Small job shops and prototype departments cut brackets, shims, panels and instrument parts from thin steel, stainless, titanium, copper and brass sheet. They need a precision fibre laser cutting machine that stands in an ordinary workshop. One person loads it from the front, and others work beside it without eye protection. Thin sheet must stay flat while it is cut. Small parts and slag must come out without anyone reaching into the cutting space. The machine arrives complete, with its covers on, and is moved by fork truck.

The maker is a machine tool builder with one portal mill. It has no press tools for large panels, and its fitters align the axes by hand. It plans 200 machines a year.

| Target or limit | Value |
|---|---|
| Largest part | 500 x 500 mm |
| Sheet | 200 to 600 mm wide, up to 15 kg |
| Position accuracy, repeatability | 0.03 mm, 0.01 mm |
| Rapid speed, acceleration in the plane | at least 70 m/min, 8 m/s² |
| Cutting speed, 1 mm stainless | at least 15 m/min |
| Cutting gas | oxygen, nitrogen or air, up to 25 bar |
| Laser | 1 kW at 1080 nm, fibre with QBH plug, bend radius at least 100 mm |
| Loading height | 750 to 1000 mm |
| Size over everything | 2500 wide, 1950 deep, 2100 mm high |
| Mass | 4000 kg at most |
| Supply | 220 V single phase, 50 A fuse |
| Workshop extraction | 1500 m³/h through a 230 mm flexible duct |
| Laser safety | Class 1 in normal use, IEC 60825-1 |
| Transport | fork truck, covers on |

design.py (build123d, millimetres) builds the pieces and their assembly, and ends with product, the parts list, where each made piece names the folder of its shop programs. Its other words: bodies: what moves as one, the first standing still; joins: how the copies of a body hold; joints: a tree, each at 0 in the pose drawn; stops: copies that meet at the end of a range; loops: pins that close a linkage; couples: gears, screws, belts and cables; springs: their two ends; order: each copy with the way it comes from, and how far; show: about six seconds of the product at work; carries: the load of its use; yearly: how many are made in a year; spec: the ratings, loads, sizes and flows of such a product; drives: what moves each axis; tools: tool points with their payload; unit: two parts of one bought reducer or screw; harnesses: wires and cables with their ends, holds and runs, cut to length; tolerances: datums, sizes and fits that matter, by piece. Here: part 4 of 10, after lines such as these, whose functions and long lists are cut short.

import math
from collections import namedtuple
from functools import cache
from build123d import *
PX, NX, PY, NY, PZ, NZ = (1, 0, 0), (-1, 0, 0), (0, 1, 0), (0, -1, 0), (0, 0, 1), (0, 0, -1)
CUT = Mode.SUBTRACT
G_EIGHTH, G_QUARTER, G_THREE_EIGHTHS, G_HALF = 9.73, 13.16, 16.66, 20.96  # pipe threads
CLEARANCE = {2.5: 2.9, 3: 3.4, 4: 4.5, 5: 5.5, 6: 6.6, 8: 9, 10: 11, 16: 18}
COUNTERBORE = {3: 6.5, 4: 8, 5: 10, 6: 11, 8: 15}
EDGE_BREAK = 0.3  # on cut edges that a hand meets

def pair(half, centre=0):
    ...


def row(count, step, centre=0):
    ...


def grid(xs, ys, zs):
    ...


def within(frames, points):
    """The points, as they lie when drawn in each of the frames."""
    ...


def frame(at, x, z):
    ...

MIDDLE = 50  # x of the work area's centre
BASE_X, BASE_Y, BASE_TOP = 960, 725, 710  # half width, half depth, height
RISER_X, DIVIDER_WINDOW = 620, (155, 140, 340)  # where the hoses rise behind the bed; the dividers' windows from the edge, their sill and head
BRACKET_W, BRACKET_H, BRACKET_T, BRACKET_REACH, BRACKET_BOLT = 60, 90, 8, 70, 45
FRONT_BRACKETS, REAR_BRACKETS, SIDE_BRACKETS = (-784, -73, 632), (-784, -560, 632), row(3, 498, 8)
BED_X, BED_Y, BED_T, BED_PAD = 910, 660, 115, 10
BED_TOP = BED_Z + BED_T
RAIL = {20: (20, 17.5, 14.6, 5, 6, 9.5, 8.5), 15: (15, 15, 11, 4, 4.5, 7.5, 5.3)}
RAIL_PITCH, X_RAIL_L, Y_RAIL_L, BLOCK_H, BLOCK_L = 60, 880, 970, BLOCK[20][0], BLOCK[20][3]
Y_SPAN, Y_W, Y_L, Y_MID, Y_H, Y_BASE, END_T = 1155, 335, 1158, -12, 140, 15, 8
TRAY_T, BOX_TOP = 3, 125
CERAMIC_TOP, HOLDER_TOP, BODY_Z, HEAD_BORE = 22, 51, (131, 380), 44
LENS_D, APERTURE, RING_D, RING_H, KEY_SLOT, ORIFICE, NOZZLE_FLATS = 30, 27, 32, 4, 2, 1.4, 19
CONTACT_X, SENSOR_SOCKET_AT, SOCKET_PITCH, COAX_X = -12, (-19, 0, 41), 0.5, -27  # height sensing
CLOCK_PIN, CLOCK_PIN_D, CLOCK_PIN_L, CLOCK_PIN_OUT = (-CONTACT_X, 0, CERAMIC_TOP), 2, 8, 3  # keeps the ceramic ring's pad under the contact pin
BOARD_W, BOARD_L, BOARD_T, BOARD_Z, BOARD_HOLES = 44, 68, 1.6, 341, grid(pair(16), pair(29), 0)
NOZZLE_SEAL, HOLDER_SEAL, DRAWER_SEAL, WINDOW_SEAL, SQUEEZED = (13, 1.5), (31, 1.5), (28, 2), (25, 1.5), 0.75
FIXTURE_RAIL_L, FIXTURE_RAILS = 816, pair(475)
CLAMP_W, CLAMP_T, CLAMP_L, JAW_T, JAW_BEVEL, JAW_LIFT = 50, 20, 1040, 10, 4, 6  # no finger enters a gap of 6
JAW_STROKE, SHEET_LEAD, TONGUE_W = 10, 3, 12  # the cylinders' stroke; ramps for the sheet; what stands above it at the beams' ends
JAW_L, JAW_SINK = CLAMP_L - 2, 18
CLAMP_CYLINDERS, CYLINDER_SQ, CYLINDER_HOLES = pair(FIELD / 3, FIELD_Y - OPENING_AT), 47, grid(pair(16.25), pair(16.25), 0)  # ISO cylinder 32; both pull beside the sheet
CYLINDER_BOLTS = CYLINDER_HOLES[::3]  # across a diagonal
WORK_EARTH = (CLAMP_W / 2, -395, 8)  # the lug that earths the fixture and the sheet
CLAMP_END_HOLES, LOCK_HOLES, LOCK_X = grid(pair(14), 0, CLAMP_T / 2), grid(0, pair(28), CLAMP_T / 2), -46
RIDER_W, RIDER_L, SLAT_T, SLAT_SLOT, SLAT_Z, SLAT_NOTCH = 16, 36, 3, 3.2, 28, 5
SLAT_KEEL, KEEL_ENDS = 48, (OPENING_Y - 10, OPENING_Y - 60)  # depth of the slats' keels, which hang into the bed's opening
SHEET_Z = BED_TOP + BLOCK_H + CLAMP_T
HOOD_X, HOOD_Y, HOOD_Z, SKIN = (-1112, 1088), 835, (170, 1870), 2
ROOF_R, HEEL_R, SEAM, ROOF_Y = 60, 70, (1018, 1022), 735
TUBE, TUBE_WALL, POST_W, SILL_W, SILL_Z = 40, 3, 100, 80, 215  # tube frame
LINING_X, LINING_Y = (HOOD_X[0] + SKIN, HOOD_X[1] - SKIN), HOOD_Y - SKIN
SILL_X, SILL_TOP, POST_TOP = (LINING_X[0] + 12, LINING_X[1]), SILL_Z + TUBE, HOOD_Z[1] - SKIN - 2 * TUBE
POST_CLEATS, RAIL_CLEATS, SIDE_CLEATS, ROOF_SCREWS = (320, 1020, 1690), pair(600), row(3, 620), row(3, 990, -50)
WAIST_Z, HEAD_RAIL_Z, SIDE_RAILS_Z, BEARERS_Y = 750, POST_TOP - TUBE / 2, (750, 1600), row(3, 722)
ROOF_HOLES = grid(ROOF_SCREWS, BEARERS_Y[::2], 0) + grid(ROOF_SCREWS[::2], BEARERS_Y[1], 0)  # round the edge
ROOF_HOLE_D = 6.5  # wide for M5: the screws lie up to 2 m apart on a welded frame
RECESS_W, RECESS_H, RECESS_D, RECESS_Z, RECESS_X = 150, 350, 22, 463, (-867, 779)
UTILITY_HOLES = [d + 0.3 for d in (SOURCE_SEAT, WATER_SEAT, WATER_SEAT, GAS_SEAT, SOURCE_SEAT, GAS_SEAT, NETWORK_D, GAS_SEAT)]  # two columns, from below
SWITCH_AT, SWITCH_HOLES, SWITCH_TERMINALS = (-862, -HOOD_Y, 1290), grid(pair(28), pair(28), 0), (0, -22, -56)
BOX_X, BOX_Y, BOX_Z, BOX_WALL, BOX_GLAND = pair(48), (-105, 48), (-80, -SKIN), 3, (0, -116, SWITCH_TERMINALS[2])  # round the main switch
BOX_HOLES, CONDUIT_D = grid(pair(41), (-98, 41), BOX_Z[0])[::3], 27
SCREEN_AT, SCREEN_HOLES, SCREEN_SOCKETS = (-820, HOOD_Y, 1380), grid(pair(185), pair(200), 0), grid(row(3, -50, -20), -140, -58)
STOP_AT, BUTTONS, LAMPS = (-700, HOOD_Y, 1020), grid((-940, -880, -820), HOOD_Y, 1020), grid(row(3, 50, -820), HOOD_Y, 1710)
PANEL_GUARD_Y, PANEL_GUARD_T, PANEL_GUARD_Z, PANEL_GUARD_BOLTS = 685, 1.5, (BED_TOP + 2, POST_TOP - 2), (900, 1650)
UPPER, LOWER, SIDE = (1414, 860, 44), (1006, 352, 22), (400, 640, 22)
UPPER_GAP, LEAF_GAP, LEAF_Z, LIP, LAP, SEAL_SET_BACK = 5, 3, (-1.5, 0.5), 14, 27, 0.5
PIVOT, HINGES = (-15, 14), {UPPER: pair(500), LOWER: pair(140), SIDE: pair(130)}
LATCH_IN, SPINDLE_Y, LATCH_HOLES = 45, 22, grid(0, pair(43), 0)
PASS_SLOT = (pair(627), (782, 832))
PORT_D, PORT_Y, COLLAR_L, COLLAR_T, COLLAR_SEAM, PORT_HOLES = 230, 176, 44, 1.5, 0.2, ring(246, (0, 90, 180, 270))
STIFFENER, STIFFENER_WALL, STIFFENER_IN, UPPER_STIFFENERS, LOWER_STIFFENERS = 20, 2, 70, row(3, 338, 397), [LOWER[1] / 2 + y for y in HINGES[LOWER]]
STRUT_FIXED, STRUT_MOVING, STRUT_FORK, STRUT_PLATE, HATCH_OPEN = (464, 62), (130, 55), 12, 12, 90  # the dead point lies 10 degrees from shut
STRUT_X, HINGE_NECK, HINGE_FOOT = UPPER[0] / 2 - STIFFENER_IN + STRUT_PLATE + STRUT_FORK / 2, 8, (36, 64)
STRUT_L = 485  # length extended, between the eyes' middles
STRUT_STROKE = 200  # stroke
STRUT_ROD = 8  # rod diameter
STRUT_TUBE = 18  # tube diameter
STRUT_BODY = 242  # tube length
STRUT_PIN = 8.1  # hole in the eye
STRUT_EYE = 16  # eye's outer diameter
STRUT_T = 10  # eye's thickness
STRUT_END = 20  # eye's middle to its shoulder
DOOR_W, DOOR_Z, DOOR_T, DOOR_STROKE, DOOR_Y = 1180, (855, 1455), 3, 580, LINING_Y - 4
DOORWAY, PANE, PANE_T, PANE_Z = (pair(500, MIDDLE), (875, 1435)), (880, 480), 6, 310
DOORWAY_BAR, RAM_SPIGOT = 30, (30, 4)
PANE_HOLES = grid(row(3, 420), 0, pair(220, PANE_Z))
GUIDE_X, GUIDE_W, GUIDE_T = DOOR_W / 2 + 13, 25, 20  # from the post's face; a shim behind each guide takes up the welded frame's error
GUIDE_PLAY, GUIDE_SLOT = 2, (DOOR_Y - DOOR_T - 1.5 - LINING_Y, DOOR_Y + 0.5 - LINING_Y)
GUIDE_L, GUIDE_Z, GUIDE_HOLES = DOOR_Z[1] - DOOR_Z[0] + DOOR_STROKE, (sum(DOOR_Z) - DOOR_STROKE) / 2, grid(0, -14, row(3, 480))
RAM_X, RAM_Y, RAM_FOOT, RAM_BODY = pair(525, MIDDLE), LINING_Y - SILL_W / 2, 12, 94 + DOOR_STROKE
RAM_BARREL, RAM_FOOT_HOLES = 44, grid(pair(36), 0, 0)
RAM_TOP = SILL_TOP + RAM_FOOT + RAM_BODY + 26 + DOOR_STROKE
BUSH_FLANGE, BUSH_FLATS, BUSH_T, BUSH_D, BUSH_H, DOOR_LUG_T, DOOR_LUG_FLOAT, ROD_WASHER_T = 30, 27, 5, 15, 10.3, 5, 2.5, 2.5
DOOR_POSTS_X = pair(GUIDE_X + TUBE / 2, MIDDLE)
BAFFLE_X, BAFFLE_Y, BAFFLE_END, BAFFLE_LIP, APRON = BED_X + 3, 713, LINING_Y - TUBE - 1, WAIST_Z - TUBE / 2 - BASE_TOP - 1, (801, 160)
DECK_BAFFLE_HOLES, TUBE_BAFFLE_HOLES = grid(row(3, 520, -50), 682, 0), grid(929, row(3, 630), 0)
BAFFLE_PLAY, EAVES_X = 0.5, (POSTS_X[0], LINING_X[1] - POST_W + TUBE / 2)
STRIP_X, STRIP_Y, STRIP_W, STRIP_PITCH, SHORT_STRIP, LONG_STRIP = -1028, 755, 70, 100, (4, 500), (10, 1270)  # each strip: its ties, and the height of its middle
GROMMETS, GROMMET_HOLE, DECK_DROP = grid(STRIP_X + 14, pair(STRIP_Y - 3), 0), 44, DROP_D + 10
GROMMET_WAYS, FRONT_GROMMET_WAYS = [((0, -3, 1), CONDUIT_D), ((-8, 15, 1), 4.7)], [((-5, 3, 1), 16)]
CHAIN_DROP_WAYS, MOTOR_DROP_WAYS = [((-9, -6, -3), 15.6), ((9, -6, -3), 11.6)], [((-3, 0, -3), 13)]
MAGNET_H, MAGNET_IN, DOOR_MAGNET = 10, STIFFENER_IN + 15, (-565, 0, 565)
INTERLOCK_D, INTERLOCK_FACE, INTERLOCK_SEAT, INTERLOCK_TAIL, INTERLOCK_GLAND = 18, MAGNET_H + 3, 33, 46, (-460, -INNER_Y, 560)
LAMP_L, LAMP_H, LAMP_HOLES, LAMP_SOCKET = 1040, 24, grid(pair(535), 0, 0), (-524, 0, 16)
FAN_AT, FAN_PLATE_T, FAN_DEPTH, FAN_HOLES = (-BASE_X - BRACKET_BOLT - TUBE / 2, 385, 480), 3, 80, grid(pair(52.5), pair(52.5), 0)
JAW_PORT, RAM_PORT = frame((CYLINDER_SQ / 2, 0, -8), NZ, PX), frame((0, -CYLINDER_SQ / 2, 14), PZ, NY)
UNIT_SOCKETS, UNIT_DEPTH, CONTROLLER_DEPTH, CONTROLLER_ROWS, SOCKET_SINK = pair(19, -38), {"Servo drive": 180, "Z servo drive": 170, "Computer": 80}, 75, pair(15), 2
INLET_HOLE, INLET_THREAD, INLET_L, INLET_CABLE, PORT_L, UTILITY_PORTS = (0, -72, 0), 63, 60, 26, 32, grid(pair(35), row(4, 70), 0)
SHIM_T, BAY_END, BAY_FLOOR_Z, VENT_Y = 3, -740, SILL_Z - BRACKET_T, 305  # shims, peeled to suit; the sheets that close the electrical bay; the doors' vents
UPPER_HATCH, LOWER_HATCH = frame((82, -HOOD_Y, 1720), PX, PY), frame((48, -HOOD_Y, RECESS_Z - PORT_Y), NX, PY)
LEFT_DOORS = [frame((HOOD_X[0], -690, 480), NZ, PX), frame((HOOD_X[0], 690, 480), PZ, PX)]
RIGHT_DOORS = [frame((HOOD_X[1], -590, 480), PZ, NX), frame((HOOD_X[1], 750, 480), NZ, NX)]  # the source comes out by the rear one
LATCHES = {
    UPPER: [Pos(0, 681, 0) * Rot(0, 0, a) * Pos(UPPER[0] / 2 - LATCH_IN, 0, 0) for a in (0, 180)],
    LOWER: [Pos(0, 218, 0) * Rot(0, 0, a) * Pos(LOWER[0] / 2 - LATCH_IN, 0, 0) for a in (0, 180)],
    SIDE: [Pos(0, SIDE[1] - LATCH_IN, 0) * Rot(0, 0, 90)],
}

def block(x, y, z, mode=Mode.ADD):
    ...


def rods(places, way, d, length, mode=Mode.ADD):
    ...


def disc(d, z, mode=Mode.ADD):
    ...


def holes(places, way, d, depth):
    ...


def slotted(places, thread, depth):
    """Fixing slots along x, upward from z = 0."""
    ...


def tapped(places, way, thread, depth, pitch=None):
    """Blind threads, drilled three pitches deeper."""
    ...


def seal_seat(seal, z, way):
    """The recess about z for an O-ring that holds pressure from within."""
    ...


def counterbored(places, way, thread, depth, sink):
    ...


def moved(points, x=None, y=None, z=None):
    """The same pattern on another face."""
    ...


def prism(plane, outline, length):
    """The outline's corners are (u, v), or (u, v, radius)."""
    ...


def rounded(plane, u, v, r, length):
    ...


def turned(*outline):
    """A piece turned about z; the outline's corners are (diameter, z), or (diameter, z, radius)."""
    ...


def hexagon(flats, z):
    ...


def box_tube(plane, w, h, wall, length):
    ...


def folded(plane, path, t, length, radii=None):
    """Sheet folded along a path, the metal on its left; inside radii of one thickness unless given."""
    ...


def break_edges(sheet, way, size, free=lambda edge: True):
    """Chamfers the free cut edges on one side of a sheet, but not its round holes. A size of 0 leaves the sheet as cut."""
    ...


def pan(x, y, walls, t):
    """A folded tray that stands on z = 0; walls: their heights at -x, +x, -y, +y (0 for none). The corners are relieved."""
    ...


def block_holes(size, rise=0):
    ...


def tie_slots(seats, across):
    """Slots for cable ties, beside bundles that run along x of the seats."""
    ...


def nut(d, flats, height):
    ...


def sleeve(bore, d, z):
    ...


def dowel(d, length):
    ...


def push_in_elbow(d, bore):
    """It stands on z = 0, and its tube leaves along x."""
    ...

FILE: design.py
def make_nozzle_holder():
    low, top = CERAMIC_TOP, HOLDER_TOP
    nut_thread = [(32.6, low), (34, low + 0.7), (34, low + 7), (32.4, low + 7), (32.4, low + 9)]  # M34 x 1 and its relief
    stud = [(28.4, top), (28.4, top + 2), (30, top + 2), (30, top + 9.3), (28.6, top + 10)]  # M30 x 1
    with BuildPart() as holder:
        add(turned((11, low), *nut_thread, (39, low + 9), (40, low + 9.5), (40, top), *stud, (22, top + 10), (11, top - 5)))
        seal_seat(NOZZLE_SEAL, low, PZ)
        holes([(CONTACT_X, 0, low)], PZ, 3.1, SENSOR_SOCKET_AT[2] - low)  # contact pin and sensor socket
        holes([CLOCK_PIN], PZ, CLOCK_PIN_D, CLOCK_PIN_L - CLOCK_PIN_OUT)
        holes([SENSOR_SOCKET_AT], NX, 10, 2)
        holes([SENSOR_SOCKET_AT], PX, 6, 4.5)
        holes([SENSOR_SOCKET_AT], PX, 5.5, 9.5)
    return holder.part


def make_contact_pin():  # pressed in, between the ceramic ring's pad and the socket's stem
    return turned((0, 0), (1, 0), (1, 1), (3, 1), (3, 16), (1, 16), (1, 17), (0, 17))


def make_sensor_socket():  # SMA
    with BuildPart() as socket:
        add(turned((0, -8.5), (4, -8.5), (4, -3.5), (6, -3.5), (6, 0), (6.35, 0), (6.35, 9), (4.6, 9), (4.6, 7), (0, 7)))
        add(hexagon(8, (0, 2.5)))
    return socket.part


def make_amplifier_board():  # turns the nozzle's capacitance into a frequency
    with BuildPart() as board:
        add(rounded(Plane.XY, pair(BOARD_W / 2), pair(BOARD_L / 2), 2, (0, BOARD_T)))
        holes(BOARD_HOLES, PZ, 3.2, BOARD_T)
    return board.part


def make_ceramic_ring():
    with BuildPart() as insulator:
        add(turned((11, 12), (24, 12), (24, 17), (30, 17), (30, CERAMIC_TOP), (11, CERAMIC_TOP)))
        holes([CLOCK_PIN], NZ, CLOCK_PIN_D + 0.2, CLOCK_PIN_OUT + 0.5)
    return insulator.part


def make_clocking_pin():
    return dowel(CLOCK_PIN_D, CLOCK_PIN_L)


def make_ring_nut():
    return turned((24.1, 14), (34, 14), (40, 18), (40, 30), (34, 30), (34, 19), (34.4, 19), (34.4, 17), (24.1, 17))


def make_nozzle():
    stud = [(9.8, 12), (9.8, 13.5), (11, 13.5), (11, 17.5), (10, 18)]  # M11 x 0.75
    throat = 1.5 + (6 - ORIFICE) / 2 / math.tan(math.radians(30))
    with BuildPart() as nozzle:
        add(turned((ORIFICE, 0), (4, 0), (22, 8), (22, 12), *stud, (6, 18), (6, throat), (ORIFICE, 1.5)))
        for s in (-1, 1):  # spanner flats
            block((s * NOZZLE_FLATS / 2, s * 12), pair(12), (0, 12), CUT)
    return nozzle.part


def make_gas_fitting():
    with BuildPart() as fitting:
        add([push_in_elbow(13, 6), sleeve(6, G_EIGHTH, (-7, 0))])
    return fitting.part


# Sheet fixture


def make_clamp_beam():
    with BuildPart() as beam:
        block(pair(CLAMP_W / 2), pair(CLAMP_L / 2), (0, CLAMP_T))
        chamfer(beam.edges().filter_by(Axis.Y).group_by(Axis.Z)[-1], SHEET_LEAD)
        counterbored(within([Pos(0, y, -BLOCK_H) for y in FIXTURE_RAILS], block_holes(20, CLAMP_T)), NZ, 5, CLAMP_T, 5.5)
        counterbored(within([Pos(0, y, CLAMP_T) for y in CLAMP_CYLINDERS], CYLINDER_BOLTS), NZ, 6, CLAMP_T, 7)
        holes(grid(0, CLAMP_CYLINDERS, 0), PZ, 12.5, CLAMP_T)
        for y, way in zip(pair(CLAMP_L / 2), (PY, NY)):
            tapped(moved(CLAMP_END_HOLES, y=y), way, 4, 10)
        for x, way in zip(pair(CLAMP_W / 2), (PX, NX)):
            tapped(within([Pos(x, FIXTURE_RAILS[1], 0)], LOCK_HOLES), way, 5, 11)
        tapped([WORK_EARTH], NX, 5, 11)
    return beam.part


def make_clamp_end():
    """The sheet slides in over its shoulders."""
    low, shoulder = 3 - BLOCK_H, CLAMP_T
    with BuildPart() as plate:
        add(prism(Plane.YZ, [(0, low), (END_T, low), (END_T, shoulder - SHEET_LEAD), (END_T - SHEET_LEAD, shoulder), (0, shoulder)], pair(CLAMP_W / 2)))
        block(pair(TONGUE_W / 2), (0, END_T), (low, CLAMP_T + JAW_LIFT + JAW_T))
        counterbored(moved(CLAMP_END_HOLES, y=END_T), NY, 4, END_T, 4.5)
    return plate.part


def make_clamp_jaw():
    with BuildPart() as jaw:
        block(pair(CLAMP_W / 2), pair(JAW_L / 2), (0, JAW_T))
        chamfer(jaw.edges().filter_by(Axis.Y).group_by(Axis.Z)[-1], JAW_BEVEL)
        with Locations(*grid(0, CLAMP_CYLINDERS, JAW_T)):
            CounterSinkHole(CLEARANCE[8] / 2, JAW_SINK / 2, counter_sink_angle=90)
    return jaw.part


def make_clamp_cylinder():
    with BuildPart() as case:
        add(rounded(Plane.XY, pair(CYLINDER_SQ / 2), pair(CYLINDER_SQ / 2), 5, (-54, 0)))
        disc(32, (-28 - JAW_STROKE, -16), CUT)
        disc(12.1, (-16, 0), CUT)
        holes(CYLINDER_HOLES, NZ, 6, 16)
        add(JAW_PORT * push_in_elbow(12, 4))
        holes([(CYLINDER_SQ / 2, 0, -46)], NX, 3, 10)  # vent of the spring's side
    return case.part


def make_clamp_rod():
    with BuildPart() as rod:
        disc(31.9, (-28, -16))
        disc(12, (-16, CLAMP_T + JAW_LIFT))
        holes([(0, 0, CLAMP_T + JAW_LIFT)], NZ, 8, 14)
    return rod.part


def make_lock_lug():
    with BuildPart() as lug:
        block((-CLAMP_W / 2 - 10, -CLAMP_W / 2), pair(36), (0, CLAMP_T))
        block((LOCK_X - 12, -CLAMP_W / 2), pair(13), (0, CLAMP_T))
        fillet(lug.edges().filter_by(Axis.Z).sort_by_distance((-CLAMP_W / 2, 0, 0))[:2], 6.5)
        holes([(LOCK_X, 0, 0)], PZ, 12, CLAMP_T)
        holes(moved(LOCK_HOLES, x=-CLAMP_W / 2), NX, 5.5, 10)
    return lug.part


def make_lock_screw():
    with BuildPart() as screw:
        disc(12, (0, 40))
        disc(24, (40, 50))
    return screw.part


def make_rail_rider():
    with BuildPart() as rider:
        block(pair(RIDER_W / 2), pair(RIDER_L / 2), (1, SLAT_Z + 14))
        block(pair(RIDER_W / 2), (-10, 10.1), (0, RAIL[20][1]), CUT)
        block(pair(SLAT_SLOT / 2), pair(RIDER_L / 2), (SLAT_Z, SLAT_Z + 14), CUT)
        holes([(0, 18, 5)], NY, 4, 8)
    return rider.part


def make_slat():
    height, half = SHEET_Z - BED_TOP - SLAT_Z, 500
    teeth = [(y, height - 7 * (k % 2 == 0)) for k, y in enumerate(range(half, -half - 1, -10))]
    belly = FIXTURE_RAILS[1] - RIDER_L / 2 - 0.5  # it hangs between the riders, so that the slat cannot walk
    underside = [(KEEL_ENDS[1], -SLAT_KEEL), (KEEL_ENDS[0], -SLAT_NOTCH), (belly, -SLAT_NOTCH), (belly, 0), (half, 0)]
    return prism(Plane.YZ, [*((-y, z) for y, z in underside[::-1]), *underside, *teeth], pair(SLAT_T / 2))


# Hood frame


def sill_tube(plane, width, length, xs, ys):
    """Its screws pass through the upper wall and clamp the lower one."""
    with BuildPart() as sill:
        add(box_tube(plane, width, TUBE, TUBE_WALL, length))
        holes(grid(xs, ys, TUBE / 2), NZ, CLEARANCE[8], TUBE)
        holes(grid(xs, ys, TUBE / 2), NZ, COUNTERBORE[8], TUBE_WALL)
    return sill.part


def make_rear_sill():
    return sill_tube(Plane.YZ, SILL_W, SILL_X, REAR_BRACKETS, RAM_Y - BASE_Y - BRACKET_BOLT)


def make_front_sill():
    with BuildPart() as sill:
        add(sill_tube(Plane.YZ, SILL_W, SILL_X, FRONT_BRACKETS, BASE_Y + BRACKET_BOLT - RAM_Y))
        holes(within([Pos(x, 0, TUBE / 2) for x in RAM_X], RAM_FOOT_HOLES), NZ, 6, TUBE_WALL)
    return sill.part


def drilled_tube(plane, length, places, way, d=5, depth=TUBE_WALL, width=TUBE):
    with BuildPart() as tube:
        add(box_tube(plane, width, TUBE, TUBE_WALL, length))
        holes(places, way, d, depth)
    return tube.part


def make_side_sill():
    return sill_tube(Plane.XZ, TUBE, pair(LINING_Y - SILL_W), 0, SIDE_BRACKETS)


def make_corner_post():
    return drilled_tube(Plane.XY, (SILL_TOP, POST_TOP), grid(POST_W / 2, 0, POST_CLEATS), NX, width=POST_W)


def make_long_rail():
    return drilled_tube(Plane.YZ, (LINING_X[0] + POST_W, LINING_X[1] - POST_W), grid(RAIL_CLEATS, 0, TUBE / 2), NZ)


def make_side_rail():
    with BuildPart() as rail:
        add(drilled_tube(Plane.XZ, pair(LINING_Y - TUBE), grid(0, SIDE_CLEATS, TUBE / 2), NZ))
        holes([(TUBE / 2, PANEL_GUARD_Y - 14, 0)], NX, 5, TUBE_WALL)
    return rail.part


def make_eaves_rail():
    return box_tube(Plane.XZ, TUBE, TUBE, TUBE_WALL, pair(LINING_Y - 8))


def make_roof_bearer():
    places = grid(ROOF_SCREWS, 0, TUBE / 2) + within([Pos(MIDDLE, 0, TUBE_WALL - TUBE / 2)], LAMP_HOLES)
    return drilled_tube(Plane.YZ, (LINING_X[0], HOOD_X[1] - ROOF_R), places, NZ)

def make_roof_baffle():  # keeps the laser's light from the open seam of the end cover
    half, top, r = LINING_Y - BAFFLE_PLAY, 2 * TUBE - BAFFLE_PLAY, ROOF_R - SKIN - BAFFLE_PLAY
    with BuildPart() as baffle:
        add(prism(Plane.YZ, [(-half, 2 * TUBE_WALL), (half, 2 * TUBE_WALL), (half, top, r), (-half, top, r)], (-SKIN, 0)))
        for y in BEARERS_Y:
            block((-SKIN, 0), pair(TUBE / 2 + BAFFLE_PLAY, y), (TUBE - BAFFLE_PLAY, top), CUT)
    return baffle.part


def make_door_post():
    with BuildPart() as post:
        add(drilled_tube(Plane.XY, (SILL_TOP, POST_TOP - TUBE), within([Pos(TUBE / 2, TUBE / 2, GUIDE_Z)], GUIDE_HOLES), NX, 4, TUBE))
        holes(grid(0, -TUBE / 2, PANEL_GUARD_BOLTS), PY, 5, TUBE_WALL)
    return post.part


def panel_guard_holes():
    """On the door post, and on the side rails."""
    return grid(DOOR_POSTS_X[0], LINING_Y - TUBE, PANEL_GUARD_BOLTS), grid(LINING_X[0] + TUBE, PANEL_GUARD_Y - 14, SIDE_RAILS_Z)


def make_panel_guard():
    post, face, rail = DOOR_POSTS_X[0], LINING_Y - TUBE, LINING_X[0] + TUBE
    section = [(rail, PANEL_GUARD_Y - 24), (rail, PANEL_GUARD_Y), (post - 16, PANEL_GUARD_Y), (post - 16, face), (post + 12, face)]
    with BuildPart() as guard:
        add(folded(Plane.XY, section[::-1], PANEL_GUARD_T, PANEL_GUARD_Z))
        block(pair(TUBE, post), (face - 60, face), pair(24, DOOR_Z[0] + DOOR_MAGNET[2]), CUT)  # round the door's interlock and its lead
        for places, way in zip(panel_guard_holes(), (NY, PX)):
            holes(places, way, CLEARANCE[6], PANEL_GUARD_T)
    return guard.part


def cable_strip(ties):
    """It stands on edge on a corner post, which lies toward +y; the cables run along x."""
    root = LINING_Y - TUBE - STRIP_Y
    with BuildPart() as strip:
        block(pair(ties * STRIP_PITCH / 2 - 20), (root - STRIP_W, root), (-TRAY_T, 0))
        tie_slots(at(grid(row(ties, STRIP_PITCH), 0, 0)), (-24, -14, 14))
    return strip.part


def make_short_cable_strip():
    return cable_strip(SHORT_STRIP[0])


def make_long_cable_strip():
    return cable_strip(LONG_STRIP[0])


def make_fan_plate():
    with BuildPart() as plate:
        add(rounded(Plane.XY, pair(70), (SILL_Z + 10 - FAN_AT[2], 70), 6, (0, FAN_PLATE_T)))
        disc(116, (0, FAN_PLATE_T), CUT)
        holes(FAN_HOLES, PZ, CLEARANCE[4], FAN_PLATE_T)
    return plate.part


# Light baffles, which lie on the base's top


def side_baffle(lining):
    with BuildPart() as baffle:
        add(folded(Plane.XZ, [(BAFFLE_X, 0), (lining - TUBE / 2, 0), (lining - TUBE / 2, BAFFLE_LIP)], SKIN, pair(BAFFLE_END)))
        for y in pair(446):  # round the bed's pads and their welds
            add(rounded(Plane.XY, (BED_X - 10, 952), pair(124, y), 4, (0, SKIN)), mode=CUT)
        holes(TUBE_BAFFLE_HOLES, PZ, CLEARANCE[6], SKIN)
    return baffle.part


def make_right_baffle():
    return side_baffle(LINING_X[1])


def make_left_baffle():
    with BuildPart() as baffle:
        add(side_baffle(-LINING_X[0]))
        holes(within([HALF_TURN], GROMMETS), PZ, GROMMET_HOLE, SKIN)
    return baffle.part


def make_rear_baffle():
    lip, between_posts = TUBE / 2 - LINING_Y, (LINING_X[0] + POST_W + 1, LINING_X[1] - POST_W - 1)
    with BuildPart() as baffle:
        add(folded(Plane.YZ, [(lip, BAFFLE_LIP), (lip, 0), (-BAFFLE_END - 0.5, 0)], SKIN, between_posts))
        block(pair(BAFFLE_X - 0.5), (-BAFFLE_END - 1, -BAFFLE_Y - 6), (0, SKIN))
        block((-690, RISER_X - 100), (-BAFFLE_END, -BED_Y - 5), (0, SKIN))
        holes([(x, -y, 0) for x, y, _ in DECK_BAFFLE_HOLES], PZ, CLEARANCE[6], SKIN)
    return baffle.part


def make_front_baffle():
    """Its apron overlaps the lower edge of the shut door."""
    (face, height), posts = APRON, pair(GUIDE_X + TUBE + 1, MIDDLE)
    with BuildPart() as baffle:
        add(folded(Plane.YZ, [(BAFFLE_Y, 0), (face, 0), (face, height)], SKIN, (RAM_X[0] + 27, RAM_X[1] - 27)))
        block(pair(BAFFLE_X - 0.5), (BAFFLE_Y + 6, BAFFLE_END), (0, SKIN))
        block(pair(690), (BED_Y + 5, BAFFLE_END), (0, SKIN))
        for post, side, corner in zip(posts, pair(BAFFLE_X - 0.5), (LINING_X[0] + POST_W + 1, LINING_X[1] - POST_W - 1)):
            block((post, side), (BAFFLE_END, LINING_Y - 1), (0, SKIN))
            block((side, corner), (BAFFLE_END + 0.5, LINING_Y - 1), (0, SKIN))
        for x in RAM_X:  # the door's cylinders
            block(pair(27, x), (RAM_Y - 26, LINING_Y), (0, SKIN), CUT)
        holes(DECK_BAFFLE_HOLES, PZ, CLEARANCE[6], SKIN)
    return baffle.part


def split_grommet(outline, ways):
    with BuildPart() as grommet:
        add(turned(*outline))
        for place, d in ways:
            holes(moved([place], z=-10), PZ, d, 20)
    return grommet.part


def baffle_grommet(ways):
    waist, rim = GROMMET_HOLE + 0.1, GROMMET_HOLE + 8
    return split_grommet([(0, -3), (rim, -3, 2), (rim, 0), (waist, 0), (waist, SKIN), (rim, SKIN), (rim, SKIN + 3, 2), (0, SKIN + 3)], ways)


def deck_grommet(ways):
    rim = DECK_DROP + 10
    return split_grommet([(0, -8), (DECK_DROP, -8, 2), (DECK_DROP, 0), (rim, 0), (rim, 2), (0, 2)], ways)


def make_grommet():
    return baffle_grommet(GROMMET_WAYS)


def make_front_grommet():
    return baffle_grommet(FRONT_GROMMET_WAYS)


def make_chain_grommet():
    return deck_grommet(CHAIN_DROP_WAYS)


def make_motor_grommet():
    return deck_grommet(MOTOR_DROP_WAYS)


# Hood skin


def make_panel_cleat():  # spot welded to a panel on z = 0, screwed to a tube on y = 0
    with BuildPart() as cleat:
        add(folded(Plane.YZ, [(0, 34), (0, 0), (22, 0)], SKIN, pair(30)))
        holes([(0, 0, TUBE / 2)], PY, 6, SKIN)
    return cleat.part


def opening(size, grow, z):
    """A hatch's outline, grown all round."""
    w, h, r = size
    return rounded(Plane.XY, pair(w / 2 + grow), (-grow, h + grow), r + grow, z)


def mitre(centre, out, along):
    """Trims a sheet that rolls from 'out' up to the roof, where it meets its neighbour's roll further 'along'."""
    inner = ROOF_R - SKIN
    with BuildPart() as cutter:
        for angle in range(0, 91, 15):
            c, s = math.cos(math.radians(angle)), math.sin(math.radians(angle))
            radial = Vector(out) * c + Vector(PZ) * s
            with BuildSketch(Plane(centre, x_dir=along, z_dir=Vector(along).cross(radial))):
                with Locations((inner * c - 0.2, inner - 3)):
                    Rectangle(ROOF_R + 10, SKIN + 6, align=Align.MIN)
        loft()
    return cutter.part


def long_panel(inward):
    """Front or rear skin, its outer face on y = 0."""
    (left, _), (low, top) = HOOD_X, HOOD_Z
    path = [((HOOD_Y - ROOF_Y) * inward, top), (0, top), (0, low), (20 * inward, low)]
    with BuildPart() as panel:
        add(folded(Plane.YZ, path[::inward], SKIN, (left, SEAM[0]), [ROOF_R - SKIN, SKIN][::inward]))
        with BuildSketch(Plane.XZ):
            with Locations((left + HEEL_R, low + HEEL_R)):
                Rectangle(HEEL_R + 1, HEEL_R + 1, align=Align.MAX)
                Circle(HEEL_R, mode=CUT)
            with Locations((left, low)):
                Rectangle(HEEL_R + 10, 2 * SKIN + 0.5, align=Align.MIN)
        extrude(amount=25, both=True, mode=CUT)
    return panel.part


def make_rear_panel(edge=EDGE_BREAK):
    here = Pos(0, HOOD_Y, 0)
    x, _, z = SWITCH_AT
    with BuildPart() as panel:
        add(long_panel(1))
        add(here * UPPER_HATCH * opening(UPPER, 0, pair(5)), mode=CUT)
        add(here * LOWER_HATCH * opening(LOWER, 0, pair(5)), mode=CUT)
        for centre in RECESS_X:
            add(rounded(Plane.XZ, pair(RECESS_W / 2, centre), pair(RECESS_H / 2, RECESS_Z), 18, pair(5)), mode=CUT)
        block(pair(22.5, x), pair(5), pair(22.5, z), CUT)
        holes(within([frame((x, 0, z), PX, NY)], SWITCH_HOLES), PY, 4.5, SKIN)
        break_edges(panel, NY, edge)
    return panel.part


def make_front_panel(edge=EDGE_BREAK):
    x, _, z = SCREEN_AT
    with BuildPart() as panel:
        add(long_panel(-1))
        add(rounded(Plane.XZ, *DOORWAY, UPPER[2], pair(5)), mode=CUT)
        block(pair(176, x), pair(5), pair(271, z), CUT)
        holes(within([frame((x, 0, z), NX, PY)], SCREEN_HOLES), NY, 4.5, SKIN)
        holes(moved([STOP_AT, *BUTTONS, *LAMPS], y=0), NY, 22.5, SKIN)  # holes for 22 mm devices
        break_edges(panel, PY, edge)
    return panel.part


def make_roof_panel(edge=EDGE_BREAK):
    with BuildPart() as panel:
        block((HOOD_X[0], SEAM[0]), pair(ROOF_Y - 0.5), (-SKIN, 0))
        holes(ROOF_HOLES, NZ, ROOF_HOLE_D, SKIN)
        break_edges(panel, PZ, edge)
    return panel.part


def make_left_panel(edge=EDGE_BREAK):
    low, top = HOOD_Z
    with BuildPart() as panel:
        add(folded(Plane.XZ, [(0, top), (0, low), (HEEL_R + 5, low)], SKIN, pair(LINING_Y), [HEEL_R - SKIN]))
        add(rounded(Plane.YZ, pair(LINING_Y - 0.5), (0, top - SKIN - 0.5), ROOF_R - SKIN, pair(100)), mode=Mode.INTERSECT)
        for door in LEFT_DOORS:
            add(Pos(-HOOD_X[0], 0, 0) * door * opening(SIDE, 0, pair(5)), mode=CUT)
        break_edges(panel, NX, edge)
    return panel.part


def make_end_cover(edge=EDGE_BREAK):
    low, top = HOOD_Z
    with BuildPart() as cover:
        add(folded(Plane.XZ, [(-20, low), (0, low), (0, top), (SEAM[1] - HOOD_X[1], top)], SKIN, pair(LINING_Y), [SKIN, ROOF_R - SKIN]))
        for s in (-1, 1):
            add(mitre((-ROOF_R, s * (HOOD_Y - ROOF_R), top - ROOF_R), PX, (0, s, 0)), mode=CUT)
            block((-ROOF_R - 10, -ROOF_R), (s * (HOOD_Y - ROOF_R - 0.2), s * HOOD_Y), pair(5, top), CUT)
        for door in RIGHT_DOORS:
            add(Pos(-HOOD_X[1], 0, 0) * door * opening(SIDE, 0, pair(5)), mode=CUT)
        break_edges(cover, PX, edge, lambda e: abs(e.center().Y) < HOOD_Y - ROOF_R - SKIN)  # its flanks are welded to the cheeks
    return cover.part


def make_rear_cheek(edge=EDGE_BREAK):
    low, top = HOOD_Z
    with BuildPart() as cheek:
        add(folded(Plane.YZ, [(ROOF_R + 5, top), (0, top), (0, low)], SKIN, (SEAM[1] - HOOD_X[1], -SKIN), [ROOF_R - SKIN]))
        block(pair(100), (ROOF_R, ROOF_R + 5), pair(5, top), CUT)
        add(mitre((-ROOF_R, ROOF_R, top - ROOF_R), NY, PX), mode=CUT)
        break_edges(cheek, NY, edge, lambda e: e.center().X < SEAM[1] - HOOD_X[1] + SKIN or e.center().Z < low + SKIN)  # the others are welded
    return cheek.part


def make_front_cheek(edge=EDGE_BREAK):
    with BuildPart() as cheek:
        add(make_rear_cheek(edge))
        mirror(about=Plane.XZ, mode=Mode.REPLACE)
    return cheek.part


def recess_pan():
    return pan(pair(RECESS_W / 2 + 4), pair(RECESS_H / 2 + 4), [RECESS_D] * 4, SKIN)


def make_power_pan():
    with BuildPart() as tray:
        add(recess_pan())
        holes([INLET_HOLE], PZ, 60, SKIN)
    return tray.part


def make_utility_pan():
    with BuildPart() as tray:
        add(recess_pan())
        for place, d in zip(UTILITY_PORTS, UTILITY_HOLES):
            holes([place], PZ, d, SKIN)
    return tray.part


# Hatches


def border(size, outer, inner, z):
    with BuildPart() as piece:
        add(opening(size, outer, z))
        add(opening(size, inner, z), mode=CUT)
    return piece.part


def rebate(size):
    return border(size, LAP, -LIP, (SKIN, 2 * SKIN))


def seal(size):  # foam strip, which the leaf squeezes by a quarter
    return border(size, -SEAL_SET_BACK, -LIP, (0, SKIN))


def leaf(size, gap, edge):
    with BuildPart() as sheet:
        add(opening(size, -gap, LEAF_Z))
        break_edges(sheet, PZ, edge)
        with Locations(*LATCHES[size]):
            Box(24.4, 70.4, 10, mode=CUT)
        holes(moved(within(LATCHES[size], LATCH_HOLES), z=LEAF_Z[0]), PZ, 4.5, SKIN)
    return sheet.part


def make_upper_rebate():
    return rebate(UPPER)


def make_lower_rebate():
    return rebate(LOWER)


def make_side_rebate():
    return rebate(SIDE)


def make_upper_seal():
    return seal(UPPER)


def make_lower_seal():
    return seal(LOWER)


def make_side_seal():
    return seal(SIDE)


def make_upper_hatch(edge=EDGE_BREAK):
    with BuildPart() as hatch:
        add(leaf(UPPER, UPPER_GAP, edge))
        add(rounded(Plane.XY, *PASS_SLOT, 4, LEAF_Z), mode=CUT)
        break_edges(hatch, NZ, edge)
    return hatch.part


def make_slot_strip():
    with BuildPart() as strip:
        block(pair(PASS_SLOT[0][1] + 10), (PASS_SLOT[1][0] - 20, PASS_SLOT[1][1] + 9), (0, SKIN))
    return strip.part


def make_lower_hatch(edge=EDGE_BREAK):
    with BuildPart() as hatch:
        add(leaf(LOWER, LEAF_GAP, edge))
        holes([(0, PORT_Y, LEAF_Z[0])], PZ, PORT_D - 2 * COLLAR_T, SKIN)
        holes(within([Pos(0, PORT_Y, LEAF_Z[0])], PORT_HOLES), PZ, 4, SKIN)
        break_edges(hatch, NZ, edge)
    return hatch.part


def make_exhaust_collar(edge=EDGE_BREAK):
    with BuildPart() as collar:
        add(sleeve(PORT_D - 2 * COLLAR_T, PORT_D, (0, COLLAR_L)))
        block(pair(COLLAR_SEAM / 2), (0, PORT_D), (0, COLLAR_L), CUT)  # welded seam
        break_edges(collar, PZ, edge, lambda e: e.geom_type == GeomType.CIRCLE)
    return collar.part


def make_collar_flange():
    with BuildPart() as flange:
        add(sleeve(PORT_D, PORT_D + 27, (0, SKIN)))
        holes(PORT_HOLES, PZ, 4.5, SKIN)
    return flange.part


def make_side_door(edge=EDGE_BREAK):
    with BuildPart() as door:
        add(leaf(SIDE, LEAF_GAP, edge))
        with BuildSketch(Plane.XY.offset(LEAF_Z[0])):  # vents
            with Locations(*grid(row(10, 12), VENT_Y, 0)):
                SlotOverall(110, 6, rotation=90)
        extrude(amount=SKIN, mode=CUT)
        break_edges(door, NZ, edge)
    return door.part


def stiffener(size, magnet=0, start=STIFFENER_IN):
    """magnet: the end, -1 or 1, that carries an interlock's magnet; start: from the opening's edge at -x."""
    with BuildPart() as tube:
        add(box_tube(Plane.YZ, STIFFENER, STIFFENER, STIFFENER_WALL, (start - size[0] / 2, size[0] / 2 - STIFFENER_IN)))
        if magnet:
            holes([(magnet * (size[0] / 2 - MAGNET_IN), 0, STIFFENER / 2)], NZ, 4, STIFFENER_WALL)
    return tube.part


def make_upper_stiffener():
    return stiffener(UPPER, -1)


def make_lower_stiffener():  # it butts on a hinge's arm
    return stiffener(LOWER, 1, PIVOT[0] + HINGE_FOOT[1])


def make_side_stiffener():
    return stiffener(SIDE)


def make_hinge_bracket():  # about its pin
    seat = 2 * SKIN - PIVOT[1]
    with BuildPart() as bracket:
        block(pair(14), pair(12), (seat, seat + 2))
        for x in (-14, 8.1):
            block((x, x + 5.9), pair(7), (seat, 7))
        block(pair(8), (8, 12), (seat, -HINGE_NECK / 2))  # stop at 90 degrees
        rods([(-14, 0, 0)], PX, 6, 28)
    return bracket.part


def make_hinge_arm():
    foot = LEAF_Z[1] - PIVOT[1]
    with BuildPart() as arm:
        with BuildSketch(Plane.YZ):
            Circle(42)
            Circle(42 - HINGE_NECK, mode=CUT)
            with Locations((-HINGE_NECK / 2, foot)):
                Rectangle(50, 60, align=Align.MIN, mode=Mode.INTERSECT)
            Rectangle(HINGE_NECK, 40, align=(Align.CENTER, Align.MIN))
            Circle(6.5)
            with Locations((HINGE_FOOT[0], foot)):
                Rectangle(HINGE_FOOT[1] - HINGE_FOOT[0], HINGE_NECK, align=Align.MIN)
            Circle(3.05, mode=CUT)
        extrude(amount=8, both=True)
    return arm.part


def make_latch_case():
    with BuildPart() as case:
        add(rounded(Plane.XY, pair(16), pair(50), 13, (LEAF_Z[0] - 6, LEAF_Z[0])))
        chamfer(case.edges().group_by(Axis.Z)[0], 1.5)
        block(pair(12), pair(35), (LEAF_Z[0], 20))
        holes([(0, SPINDLE_Y, 20)], NZ, 10.1, 30)
        block((-1.5, 9), (SPINDLE_Y - 1.5, SPINDLE_Y + 9), (10, 16), CUT)  # quarter-turn stop
        holes(moved(LATCH_HOLES, z=LEAF_Z[0]), NZ, 4, 5)
    return case.part


def make_latch_handle():  # about its spindle
    face = LEAF_Z[0] - 6.1
    with BuildPart() as handle:
        add(rounded(Plane.XY, pair(9), (1 - LATCH_IN, 12), 8, (face - 5, face)))  # turned, it ends within its leaf's opening
        disc(10, (face, 20.1))
        block((0, 8), pair(1.5), (10.1, 15.9))
        block(pair(3.5), pair(3.5), (20, 24))
    return handle.part


def make_latch_cam():
    with BuildPart() as cam:
        add(prism(Plane.XZ, [(-8, 20.1), (21, 20.1), (21, 2 * SKIN), (38, 2 * SKIN), (42, 2 * SKIN + 1.8), (42, 7), (24, 7), (24, 23), (-8, 23)], pair(8)))
        for s in (-1, 1):  # ramps, which draw the leaf onto its seal
            add(prism(Plane.YZ, [(2 * s, 2 * SKIN), (8 * s, 2 * SKIN), (8 * s, 2 * SKIN + 1.8)], (21, 42)), mode=CUT)
        block(pair(3.5), pair(3.5), (20, 24), CUT)
    return cam.part


def strut_helper(x, way):
    with BuildPart() as eye:  # a flat eye at x, its neck pointing along way
        Cylinder(STRUT_EYE / 2, STRUT_T)
        with Locations((way * (STRUT_END - 3) / 2, 0, 0)):
            Box(STRUT_END - 3, 0.8 * STRUT_EYE, STRUT_T)
        with Locations(Location((way * (STRUT_END - 1.5), 0, 0), (0, 90, 0))):
            Cylinder(0.45 * STRUT_EYE, 3)  # the round shoulder
        Cylinder(STRUT_PIN / 2, STRUT_T, mode=Mode.SUBTRACT)
    return eye.part.moved(Location((x, 0, 0)))


def strut_tube(body):
    with BuildPart() as tube:
        with Locations(Location((STRUT_END, 0, 0), (0, 90, 0))):
            Cylinder(STRUT_TUBE / 2, body, align=(Align.CENTER, Align.CENTER, Align.MIN))
        fillet(tube.faces().sort_by(Axis.X)[0].edges(), 0.2 * STRUT_TUBE)
        fillet(tube.faces().sort_by(Axis.X)[-1].edges(), 0.1 * STRUT_TUBE)
        with Locations(Location((STRUT_END + body - 0.6 * STRUT_TUBE, 0, 0), (0, 90, 0))):
            Torus(STRUT_TUBE / 2 + 0.6, 1.2, mode=Mode.SUBTRACT)  # the groove rolled in to hold the rod's guide
        with Locations(Location((STRUT_END + body, 0, 0), (0, 90, 0))):
            Cylinder(STRUT_ROD / 2 + 0.1, body - 6, align=(Align.CENTER, Align.CENTER, Align.MAX), mode=Mode.SUBTRACT)
        add(strut_helper(0, 1))
    return tube.part


def strut_rod(length, stroke):
    with BuildPart() as rod:
        with Locations(Location((length - STRUT_END, 0, 0), (0, 90, 0))):
            Cylinder(STRUT_ROD / 2, length - 2 * STRUT_END - 8 - stroke, align=(Align.CENTER, Align.CENTER, Align.MAX))  # its inner end stops short of the tube's end when pushed in
        add(strut_helper(length, -1))
    return rod.part


def make_strut_tube():
    return strut_tube(STRUT_BODY)


def make_strut_rod():
    return strut_rod(STRUT_L, STRUT_STROKE)


def strut_plate(outline):
    with BuildPart() as plate:
        add(prism(Plane.YZ, outline, pair(STRUT_PLATE / 2)))
        holes([(STRUT_PLATE / 2, 0, 0)], NX, 6, STRUT_PLATE)
    return plate.part


def make_strut_bracket():  # about the strut's eye; it bridges the rear rails of the frame
    top, low = (UPPER_HATCH.position.Z - STRUT_FIXED[0] - z for z in (HEAD_RAIL_Z, WAIST_Z))
    seat, arch, back = SKIN + TUBE - STRUT_FIXED[1], 12, 37
    eye = [(-12, arch, 6), (-12, -10), (12, -10), (12, arch, 6)]
    outline = [(top - 15, back, 10), (top - 15, seat), (top + 15, seat), (top + 15, arch, 6), *eye, (low - 15, arch, 6), (low - 15, seat), (low + 15, seat), (low + 15, back, 10)]
    return strut_plate(outline)


def make_strut_lug():  # about the strut's eye; a rib that joins the ends of the hatch's stiffeners
    top, low = UPPER_STIFFENERS[0] - STIFFENER / 2 - STRUT_MOVING[0], UPPER_STIFFENERS[-1] + STIFFENER / 2 - STRUT_MOVING[0]
    seat = LEAF_Z[1] - STRUT_MOVING[1]
    back = seat + STIFFENER
    return strut_plate([(top, seat), (low, seat), (low, back), (12, back, 6), (12, 10, 6), (-12, 10, 6), (-12, back, 6), (top, back)])


def make_strut_pin():
    with BuildPart() as pin:
        add(turned((0, -11), (6, -11), (6, 0), (8, 0), (8, STRUT_FORK), (13, STRUT_FORK), (13, STRUT_FORK + 5.5), (0, STRUT_FORK + 5.5)))
        add(hexagon(4, (STRUT_FORK + 2, STRUT_FORK + 6)), mode=CUT)
    return pin.part


# Loading door, from the lower edge of the leaf's inner face


def make_door_leaf(edge=EDGE_BREAK):
    height = DOOR_Z[1] - DOOR_Z[0]
    with BuildPart() as door:
        add(folded(Plane.YZ, [(-20, 0), (DOOR_T, 0), (DOOR_T, height)], DOOR_T, pair(495)))
        block(pair(DOOR_W / 2), (0, DOOR_T), (7, height))
        add(rounded(Plane.XZ, pair(PANE[0] / 2 - 40), pair(PANE[1] / 2 - 40, PANE_Z), 30, pair(5)), mode=CUT)
        holes(PANE_HOLES, PY, 5.5, DOOR_T)
        holes([DOOR_MAGNET], PY, 4, DOOR_T)
        break_edges(door, PY, edge)
    return door.part


def make_window_pane():
    with BuildPart() as pane:
        add(rounded(Plane.XZ, pair(PANE[0] / 2), pair(PANE[1] / 2, PANE_Z), 10, (0, PANE_T)))
        holes(PANE_HOLES, NY, 10, PANE_T)
    return pane.part


def make_window_frame():
    with BuildPart() as piece:
        add(rounded(Plane.XZ, pair(PANE[0] / 2), pair(PANE[1] / 2, PANE_Z), 10, (0, SKIN)))
        add(rounded(Plane.XZ, pair(PANE[0] / 2 - 40), pair(PANE[1] / 2 - 40, PANE_Z), 30, (0, SKIN)), mode=CUT)
        holes(PANE_HOLES, NY, 5.5, SKIN)
    return piece.part


def make_pane_nut():
    with BuildPart() as piece:
        add([nut(5, 8, 4.7), turned((5, 4.7), (7.5, 4.7), (7.5, 5.6), (6.4, 6.2), (5, 6.2))])
    return piece.part


def make_door_lug():
    reach = DOOR_Y - DOOR_T - RAM_Y
    with BuildPart() as lug:
        add(folded(Plane.YZ, [(reach, -175), (reach, DOOR_LUG_T), (-22, DOOR_LUG_T)], DOOR_LUG_T, pair(22)))
        disc(BUSH_D + 2 * DOOR_LUG_FLOAT, (0, DOOR_LUG_T), CUT)
    return lug.part


def make_door_guide():
    with BuildPart() as guide:
        block((-GUIDE_W, -SHIM_T), (-GUIDE_T, 0), pair(GUIDE_L / 2))
        block((-GUIDE_W, DOOR_W / 2 - GUIDE_X + GUIDE_PLAY), GUIDE_SLOT, pair(GUIDE_L / 2), CUT)
        counterbored(moved(GUIDE_HOLES, x=-GUIDE_W), PX, 4, GUIDE_W, 10)
    return guide.part


def make_guide_shim():
    """Drawn at its nominal thickness; the fitter takes one of 1 to 5, to suit the posts as welded."""
    with BuildPart() as shim:
        block((-SHIM_T, 0), (-GUIDE_W, -1), pair(GUIDE_L / 2))
        holes(GUIDE_HOLES, NX, CLEARANCE[5], SHIM_T)
    return shim.part


def make_doorway_bar():  # sill and head of the doorway, welded on the skin's outside from post to post
    return box_tube(Plane.YZ, DOORWAY_BAR, DOORWAY_BAR, TUBE_WALL, pair(GUIDE_X + TUBE))


def make_door_cylinder():  # ISO cylinder 32
    with BuildPart() as case:
        add(rounded(Plane.XY, pair(RAM_BARREL / 2), pair(RAM_BARREL / 2), 8, (0, RAM_BODY)))
        for z in (0, RAM_BODY - 28):
            add(rounded(Plane.XY, pair(CYLINDER_SQ / 2), pair(CYLINDER_SQ / 2), 4, (z, z + 28)))
        add(RAM_PORT * push_in_elbow(12, 4))
        rods([(0, -CYLINDER_SQ / 2, RAM_BODY - 14)], NY, 12, 10)  # the rod side breathes through a silencer
        disc(30, (RAM_BODY, RAM_BODY + 18))
        disc(RAM_SPIGOT[0], (-RAM_SPIGOT[1], 0))
        disc(32, (35, 59 + DOOR_STROKE), CUT)
        disc(12.1, (40, RAM_BODY + 18), CUT)
        holes(CYLINDER_HOLES, PZ, 6, 16)
    return case.part


def make_door_rod():
    shoulder = RAM_TOP - SILL_TOP - RAM_FOOT
    with BuildPart() as rod:
        disc(31.9, (35 + DOOR_STROKE, 59 + DOOR_STROKE))
        disc(12, (59 + DOOR_STROKE, shoulder))
        disc(10, (shoulder, shoulder + 22))
    return rod.part


def make_rod_bush():
    with BuildPart() as bush:
        add(turned((10, 0), (BUSH_FLANGE, 0), (BUSH_FLANGE, BUSH_T), (BUSH_D, BUSH_T), (BUSH_D, BUSH_H), (10, BUSH_H)))  # rod end M10 x 1.25
        for s in (-1, 1):  # spanner flats
            block((s * BUSH_FLATS / 2, s * BUSH_FLANGE), pair(BUSH_FLANGE), (0, BUSH_T), CUT)
    return bush.part


def make_rod_washer():
    return sleeve(10.5, BUSH_FLANGE, (0, ROD_WASHER_T))


def make_rod_nut():
    return nut(10, 16, 8.4)


def make_cylinder_foot():
    with BuildPart() as foot:
        block(pair(45), pair(25), (0, RAM_FOOT))
        counterbored(CYLINDER_HOLES, PZ, 6, RAM_FOOT, 6.5)
        holes([(0, 0, RAM_FOOT)], NZ, RAM_SPIGOT[0] + 0.1, RAM_SPIGOT[1] + 0.5)  # ISO mounting 32
        holes(RAM_FOOT_HOLES, PZ, 6.6, RAM_FOOT)
    return foot.part


# Interlocks


def make_interlock_magnet():
    return turned((CLEARANCE[4], 0), (20, 0), (20, MAGNET_H, 1), (8.5, MAGNET_H), (8.5, MAGNET_H - 3), (CLEARANCE[4], MAGNET_H - 3))


def make_interlock_switch():
    return turned((0, INTERLOCK_FACE), (INTERLOCK_D, INTERLOCK_FACE, 1), (INTERLOCK_D, INTERLOCK_TAIL - 3), (8, INTERLOCK_TAIL - 3), (7, INTERLOCK_TAIL), (0, INTERLOCK_TAIL))


def make_interlock_nut():
    return nut(INTERLOCK_D, 24, 4)


def make_hatch_switch_bracket():
    foot, web = 2 * SKIN - LEAF_Z[1] - STIFFENER, MAGNET_IN - 4
    with BuildPart() as bracket:
        add(folded(Plane.XZ, [(-18, INTERLOCK_SEAT), (web, INTERLOCK_SEAT), (web, foot), (MAGNET_IN + LAP - 1, foot)], TRAY_T, pair(15)))
        disc(INTERLOCK_D, (INTERLOCK_SEAT, INTERLOCK_SEAT + TRAY_T), CUT)  # M18 x 1
    return bracket.part


def make_door_switch_bracket():
    with BuildPart() as bracket:
        add(rounded(Plane.XY, (-68, 14), pair(18), 3, (INTERLOCK_SEAT, INTERLOCK_SEAT + TRAY_T)))
        disc(INTERLOCK_D, (INTERLOCK_SEAT, INTERLOCK_SEAT + TRAY_T), CUT)  # M18 x 1
    return bracket.part


def make_cable_gland():
    with BuildPart() as gland:
        add(turned((11, -8), (16, -8), (16, 0), (18, 0), (18, 22, 5), (5.4, 22), (5.4, 10), (11, 4)))
        add(hexagon(19, (0, 4)))
        disc(11, (0, 4), CUT)
    return gland.part


# Controls, each with its panel's face on z = 0


def make_main_switch():
    with BuildPart() as switch:
        add(rounded(Plane.XY, pair(35), pair(35), 3, (0, 8)))
        block(pair(22), pair(22), (-70, 0))
        disc(8.1, (-40, 8), CUT)
        block((-1.5, 9), (-1.5, 9), (-20, -14), CUT)  # quarter-turn stop
        holes(SWITCH_HOLES, PZ, 4, 7)
        holes(grid(row(4, 10), *SWITCH_TERMINALS[1:]), PY, 8, 12)
    return switch.part


def make_switch_knob():
    with BuildPart() as knob:
        disc(52, (8.1, 13))
        add(rounded(Plane.XY, pair(26), pair(7), 5, (13, 30)))
        disc(8, (-39, 9))
        block((0, 8), pair(1.5), (-19.9, -14.1))
    return knob.part


def make_switch_box():
    (x0, x1), (y0, y1), (rim, back) = BOX_X, BOX_Y, BOX_Z
    with BuildPart() as box:
        add(rounded(Plane.XY, BOX_X, BOX_Y, 6, BOX_Z))
        add(rounded(Plane.XY, (x0 + BOX_WALL, x1 - BOX_WALL), (y0 + BOX_WALL, y1 - BOX_WALL), 3, (rim, back - BOX_WALL)), mode=CUT)
        rods(BOX_HOLES, PZ, 11, back - rim)
        holes(BOX_HOLES, PZ, 4, 10)
        rods(moved([BOX_GLAND], y=y0), NY, 36, 22)
        holes(moved([BOX_GLAND], y=y0 + BOX_WALL), NY, CONDUIT_D + 0.2, 30)
        block(pair(22.5), pair(22.5), BOX_Z, CUT)
        holes(SWITCH_HOLES, NZ, CLEARANCE[4], 10)
    return box.part


def make_switch_lid():
    with BuildPart() as cover:
        add(rounded(Plane.XY, BOX_X, BOX_Y, 6, (BOX_Z[0] - BOX_WALL, BOX_Z[0])))
        holes(BOX_HOLES, NZ, CLEARANCE[4], BOX_WALL)
    return cover.part


def make_touch_screen():
    with BuildPart() as screen:
        add(rounded(Plane.XY, pair(192), pair(282), 10, (0, 7)))
        block(pair(134), pair(238), (6.5, 7), CUT)
        block(pair(175), pair(270), (-60, 0))
        holes(SCREEN_HOLES, PZ, 4, 5)
        for x, y, z in SCREEN_SOCKETS:
            block(pair(11, x), pair(8, y), (z - SOCKET_SINK, z), CUT)
    return screen.part


def panel_device(*front):  # 22 device
    return turned((0, -45), (20, -45), (20, -14), (22, -14), (22, 0), (29.5, 0), *front)


def make_stop_button():
    return panel_device((29.5, 10), (18, 10), (18, 18), (40, 20), (40, 29), (30, 34), (0, 34.5))


def make_push_button():
    return panel_device((29.5, 10), (24, 11), (24, 12), (0, 12))


def make_signal_lamp():
    return panel_device((29.5, 6), (26, 12), (16, 15), (0, 16))


def make_device_nut():
    return sleeve(22, 29, (0, 6))


def make_stop_collar():
    return sleeve(22.3, 60, (0, 1))


def make_machine_lamp():
    with BuildPart() as lamp:
        block(pair(LAMP_L / 2), pair(20), (0, LAMP_H))
        add(make_lamp_cover(), mode=CUT)
        block(pair(LAMP_L / 2 + 25), pair(12), (0, 3))
        slotted(LAMP_HOLES, 5, 3)
        rods([LAMP_SOCKET], PX, 14, 4)
    return lamp.part


def make_lamp_cover():
    half = [(18, LAMP_H - 4), (18, LAMP_H - 2), (16, LAMP_H - 2), (16, LAMP_H + 8, 7)]
    return prism(Plane.YZ, half + [(-y, *rest) for y, *rest in half[::-1]], pair(LAMP_L / 2 - 20))


def make_filter_fan():  # it blows toward -z
    with BuildPart() as fan:
        add(rounded(Plane.XY, pair(60), pair(60), 5, (0, 38)))
        add(rounded(Plane.XY, pair(66), pair(66), 5, (38, FAN_DEPTH)))
        disc(114, (0, FAN_DEPTH), CUT)
        block(pair(62), pair(62), (FAN_DEPTH - 14, FAN_DEPTH), CUT)
        disc(46, (0, 34))
        for d in (62, 80, 98):  # finger guard
            add(sleeve(d - 2, d + 2, (0, 2)))
        with PolarLocations(0, 2, 45, 180):
            Box(118, 4, 3, align=(Align.CENTER, Align.CENTER, Align.MIN))
        with Locations((0, 0, 20)), PolarLocations(37, 7):  # blades
            Box(34, 30, 1.5, rotation=(40, 0, 0))
        holes(FAN_HOLES, PZ, 4, 10)
    return fan.part


def make_filter_mat():
    with BuildPart() as mat:
        block(pair(62), pair(62), (FAN_DEPTH - 14, FAN_DEPTH - 2))
    return mat.part
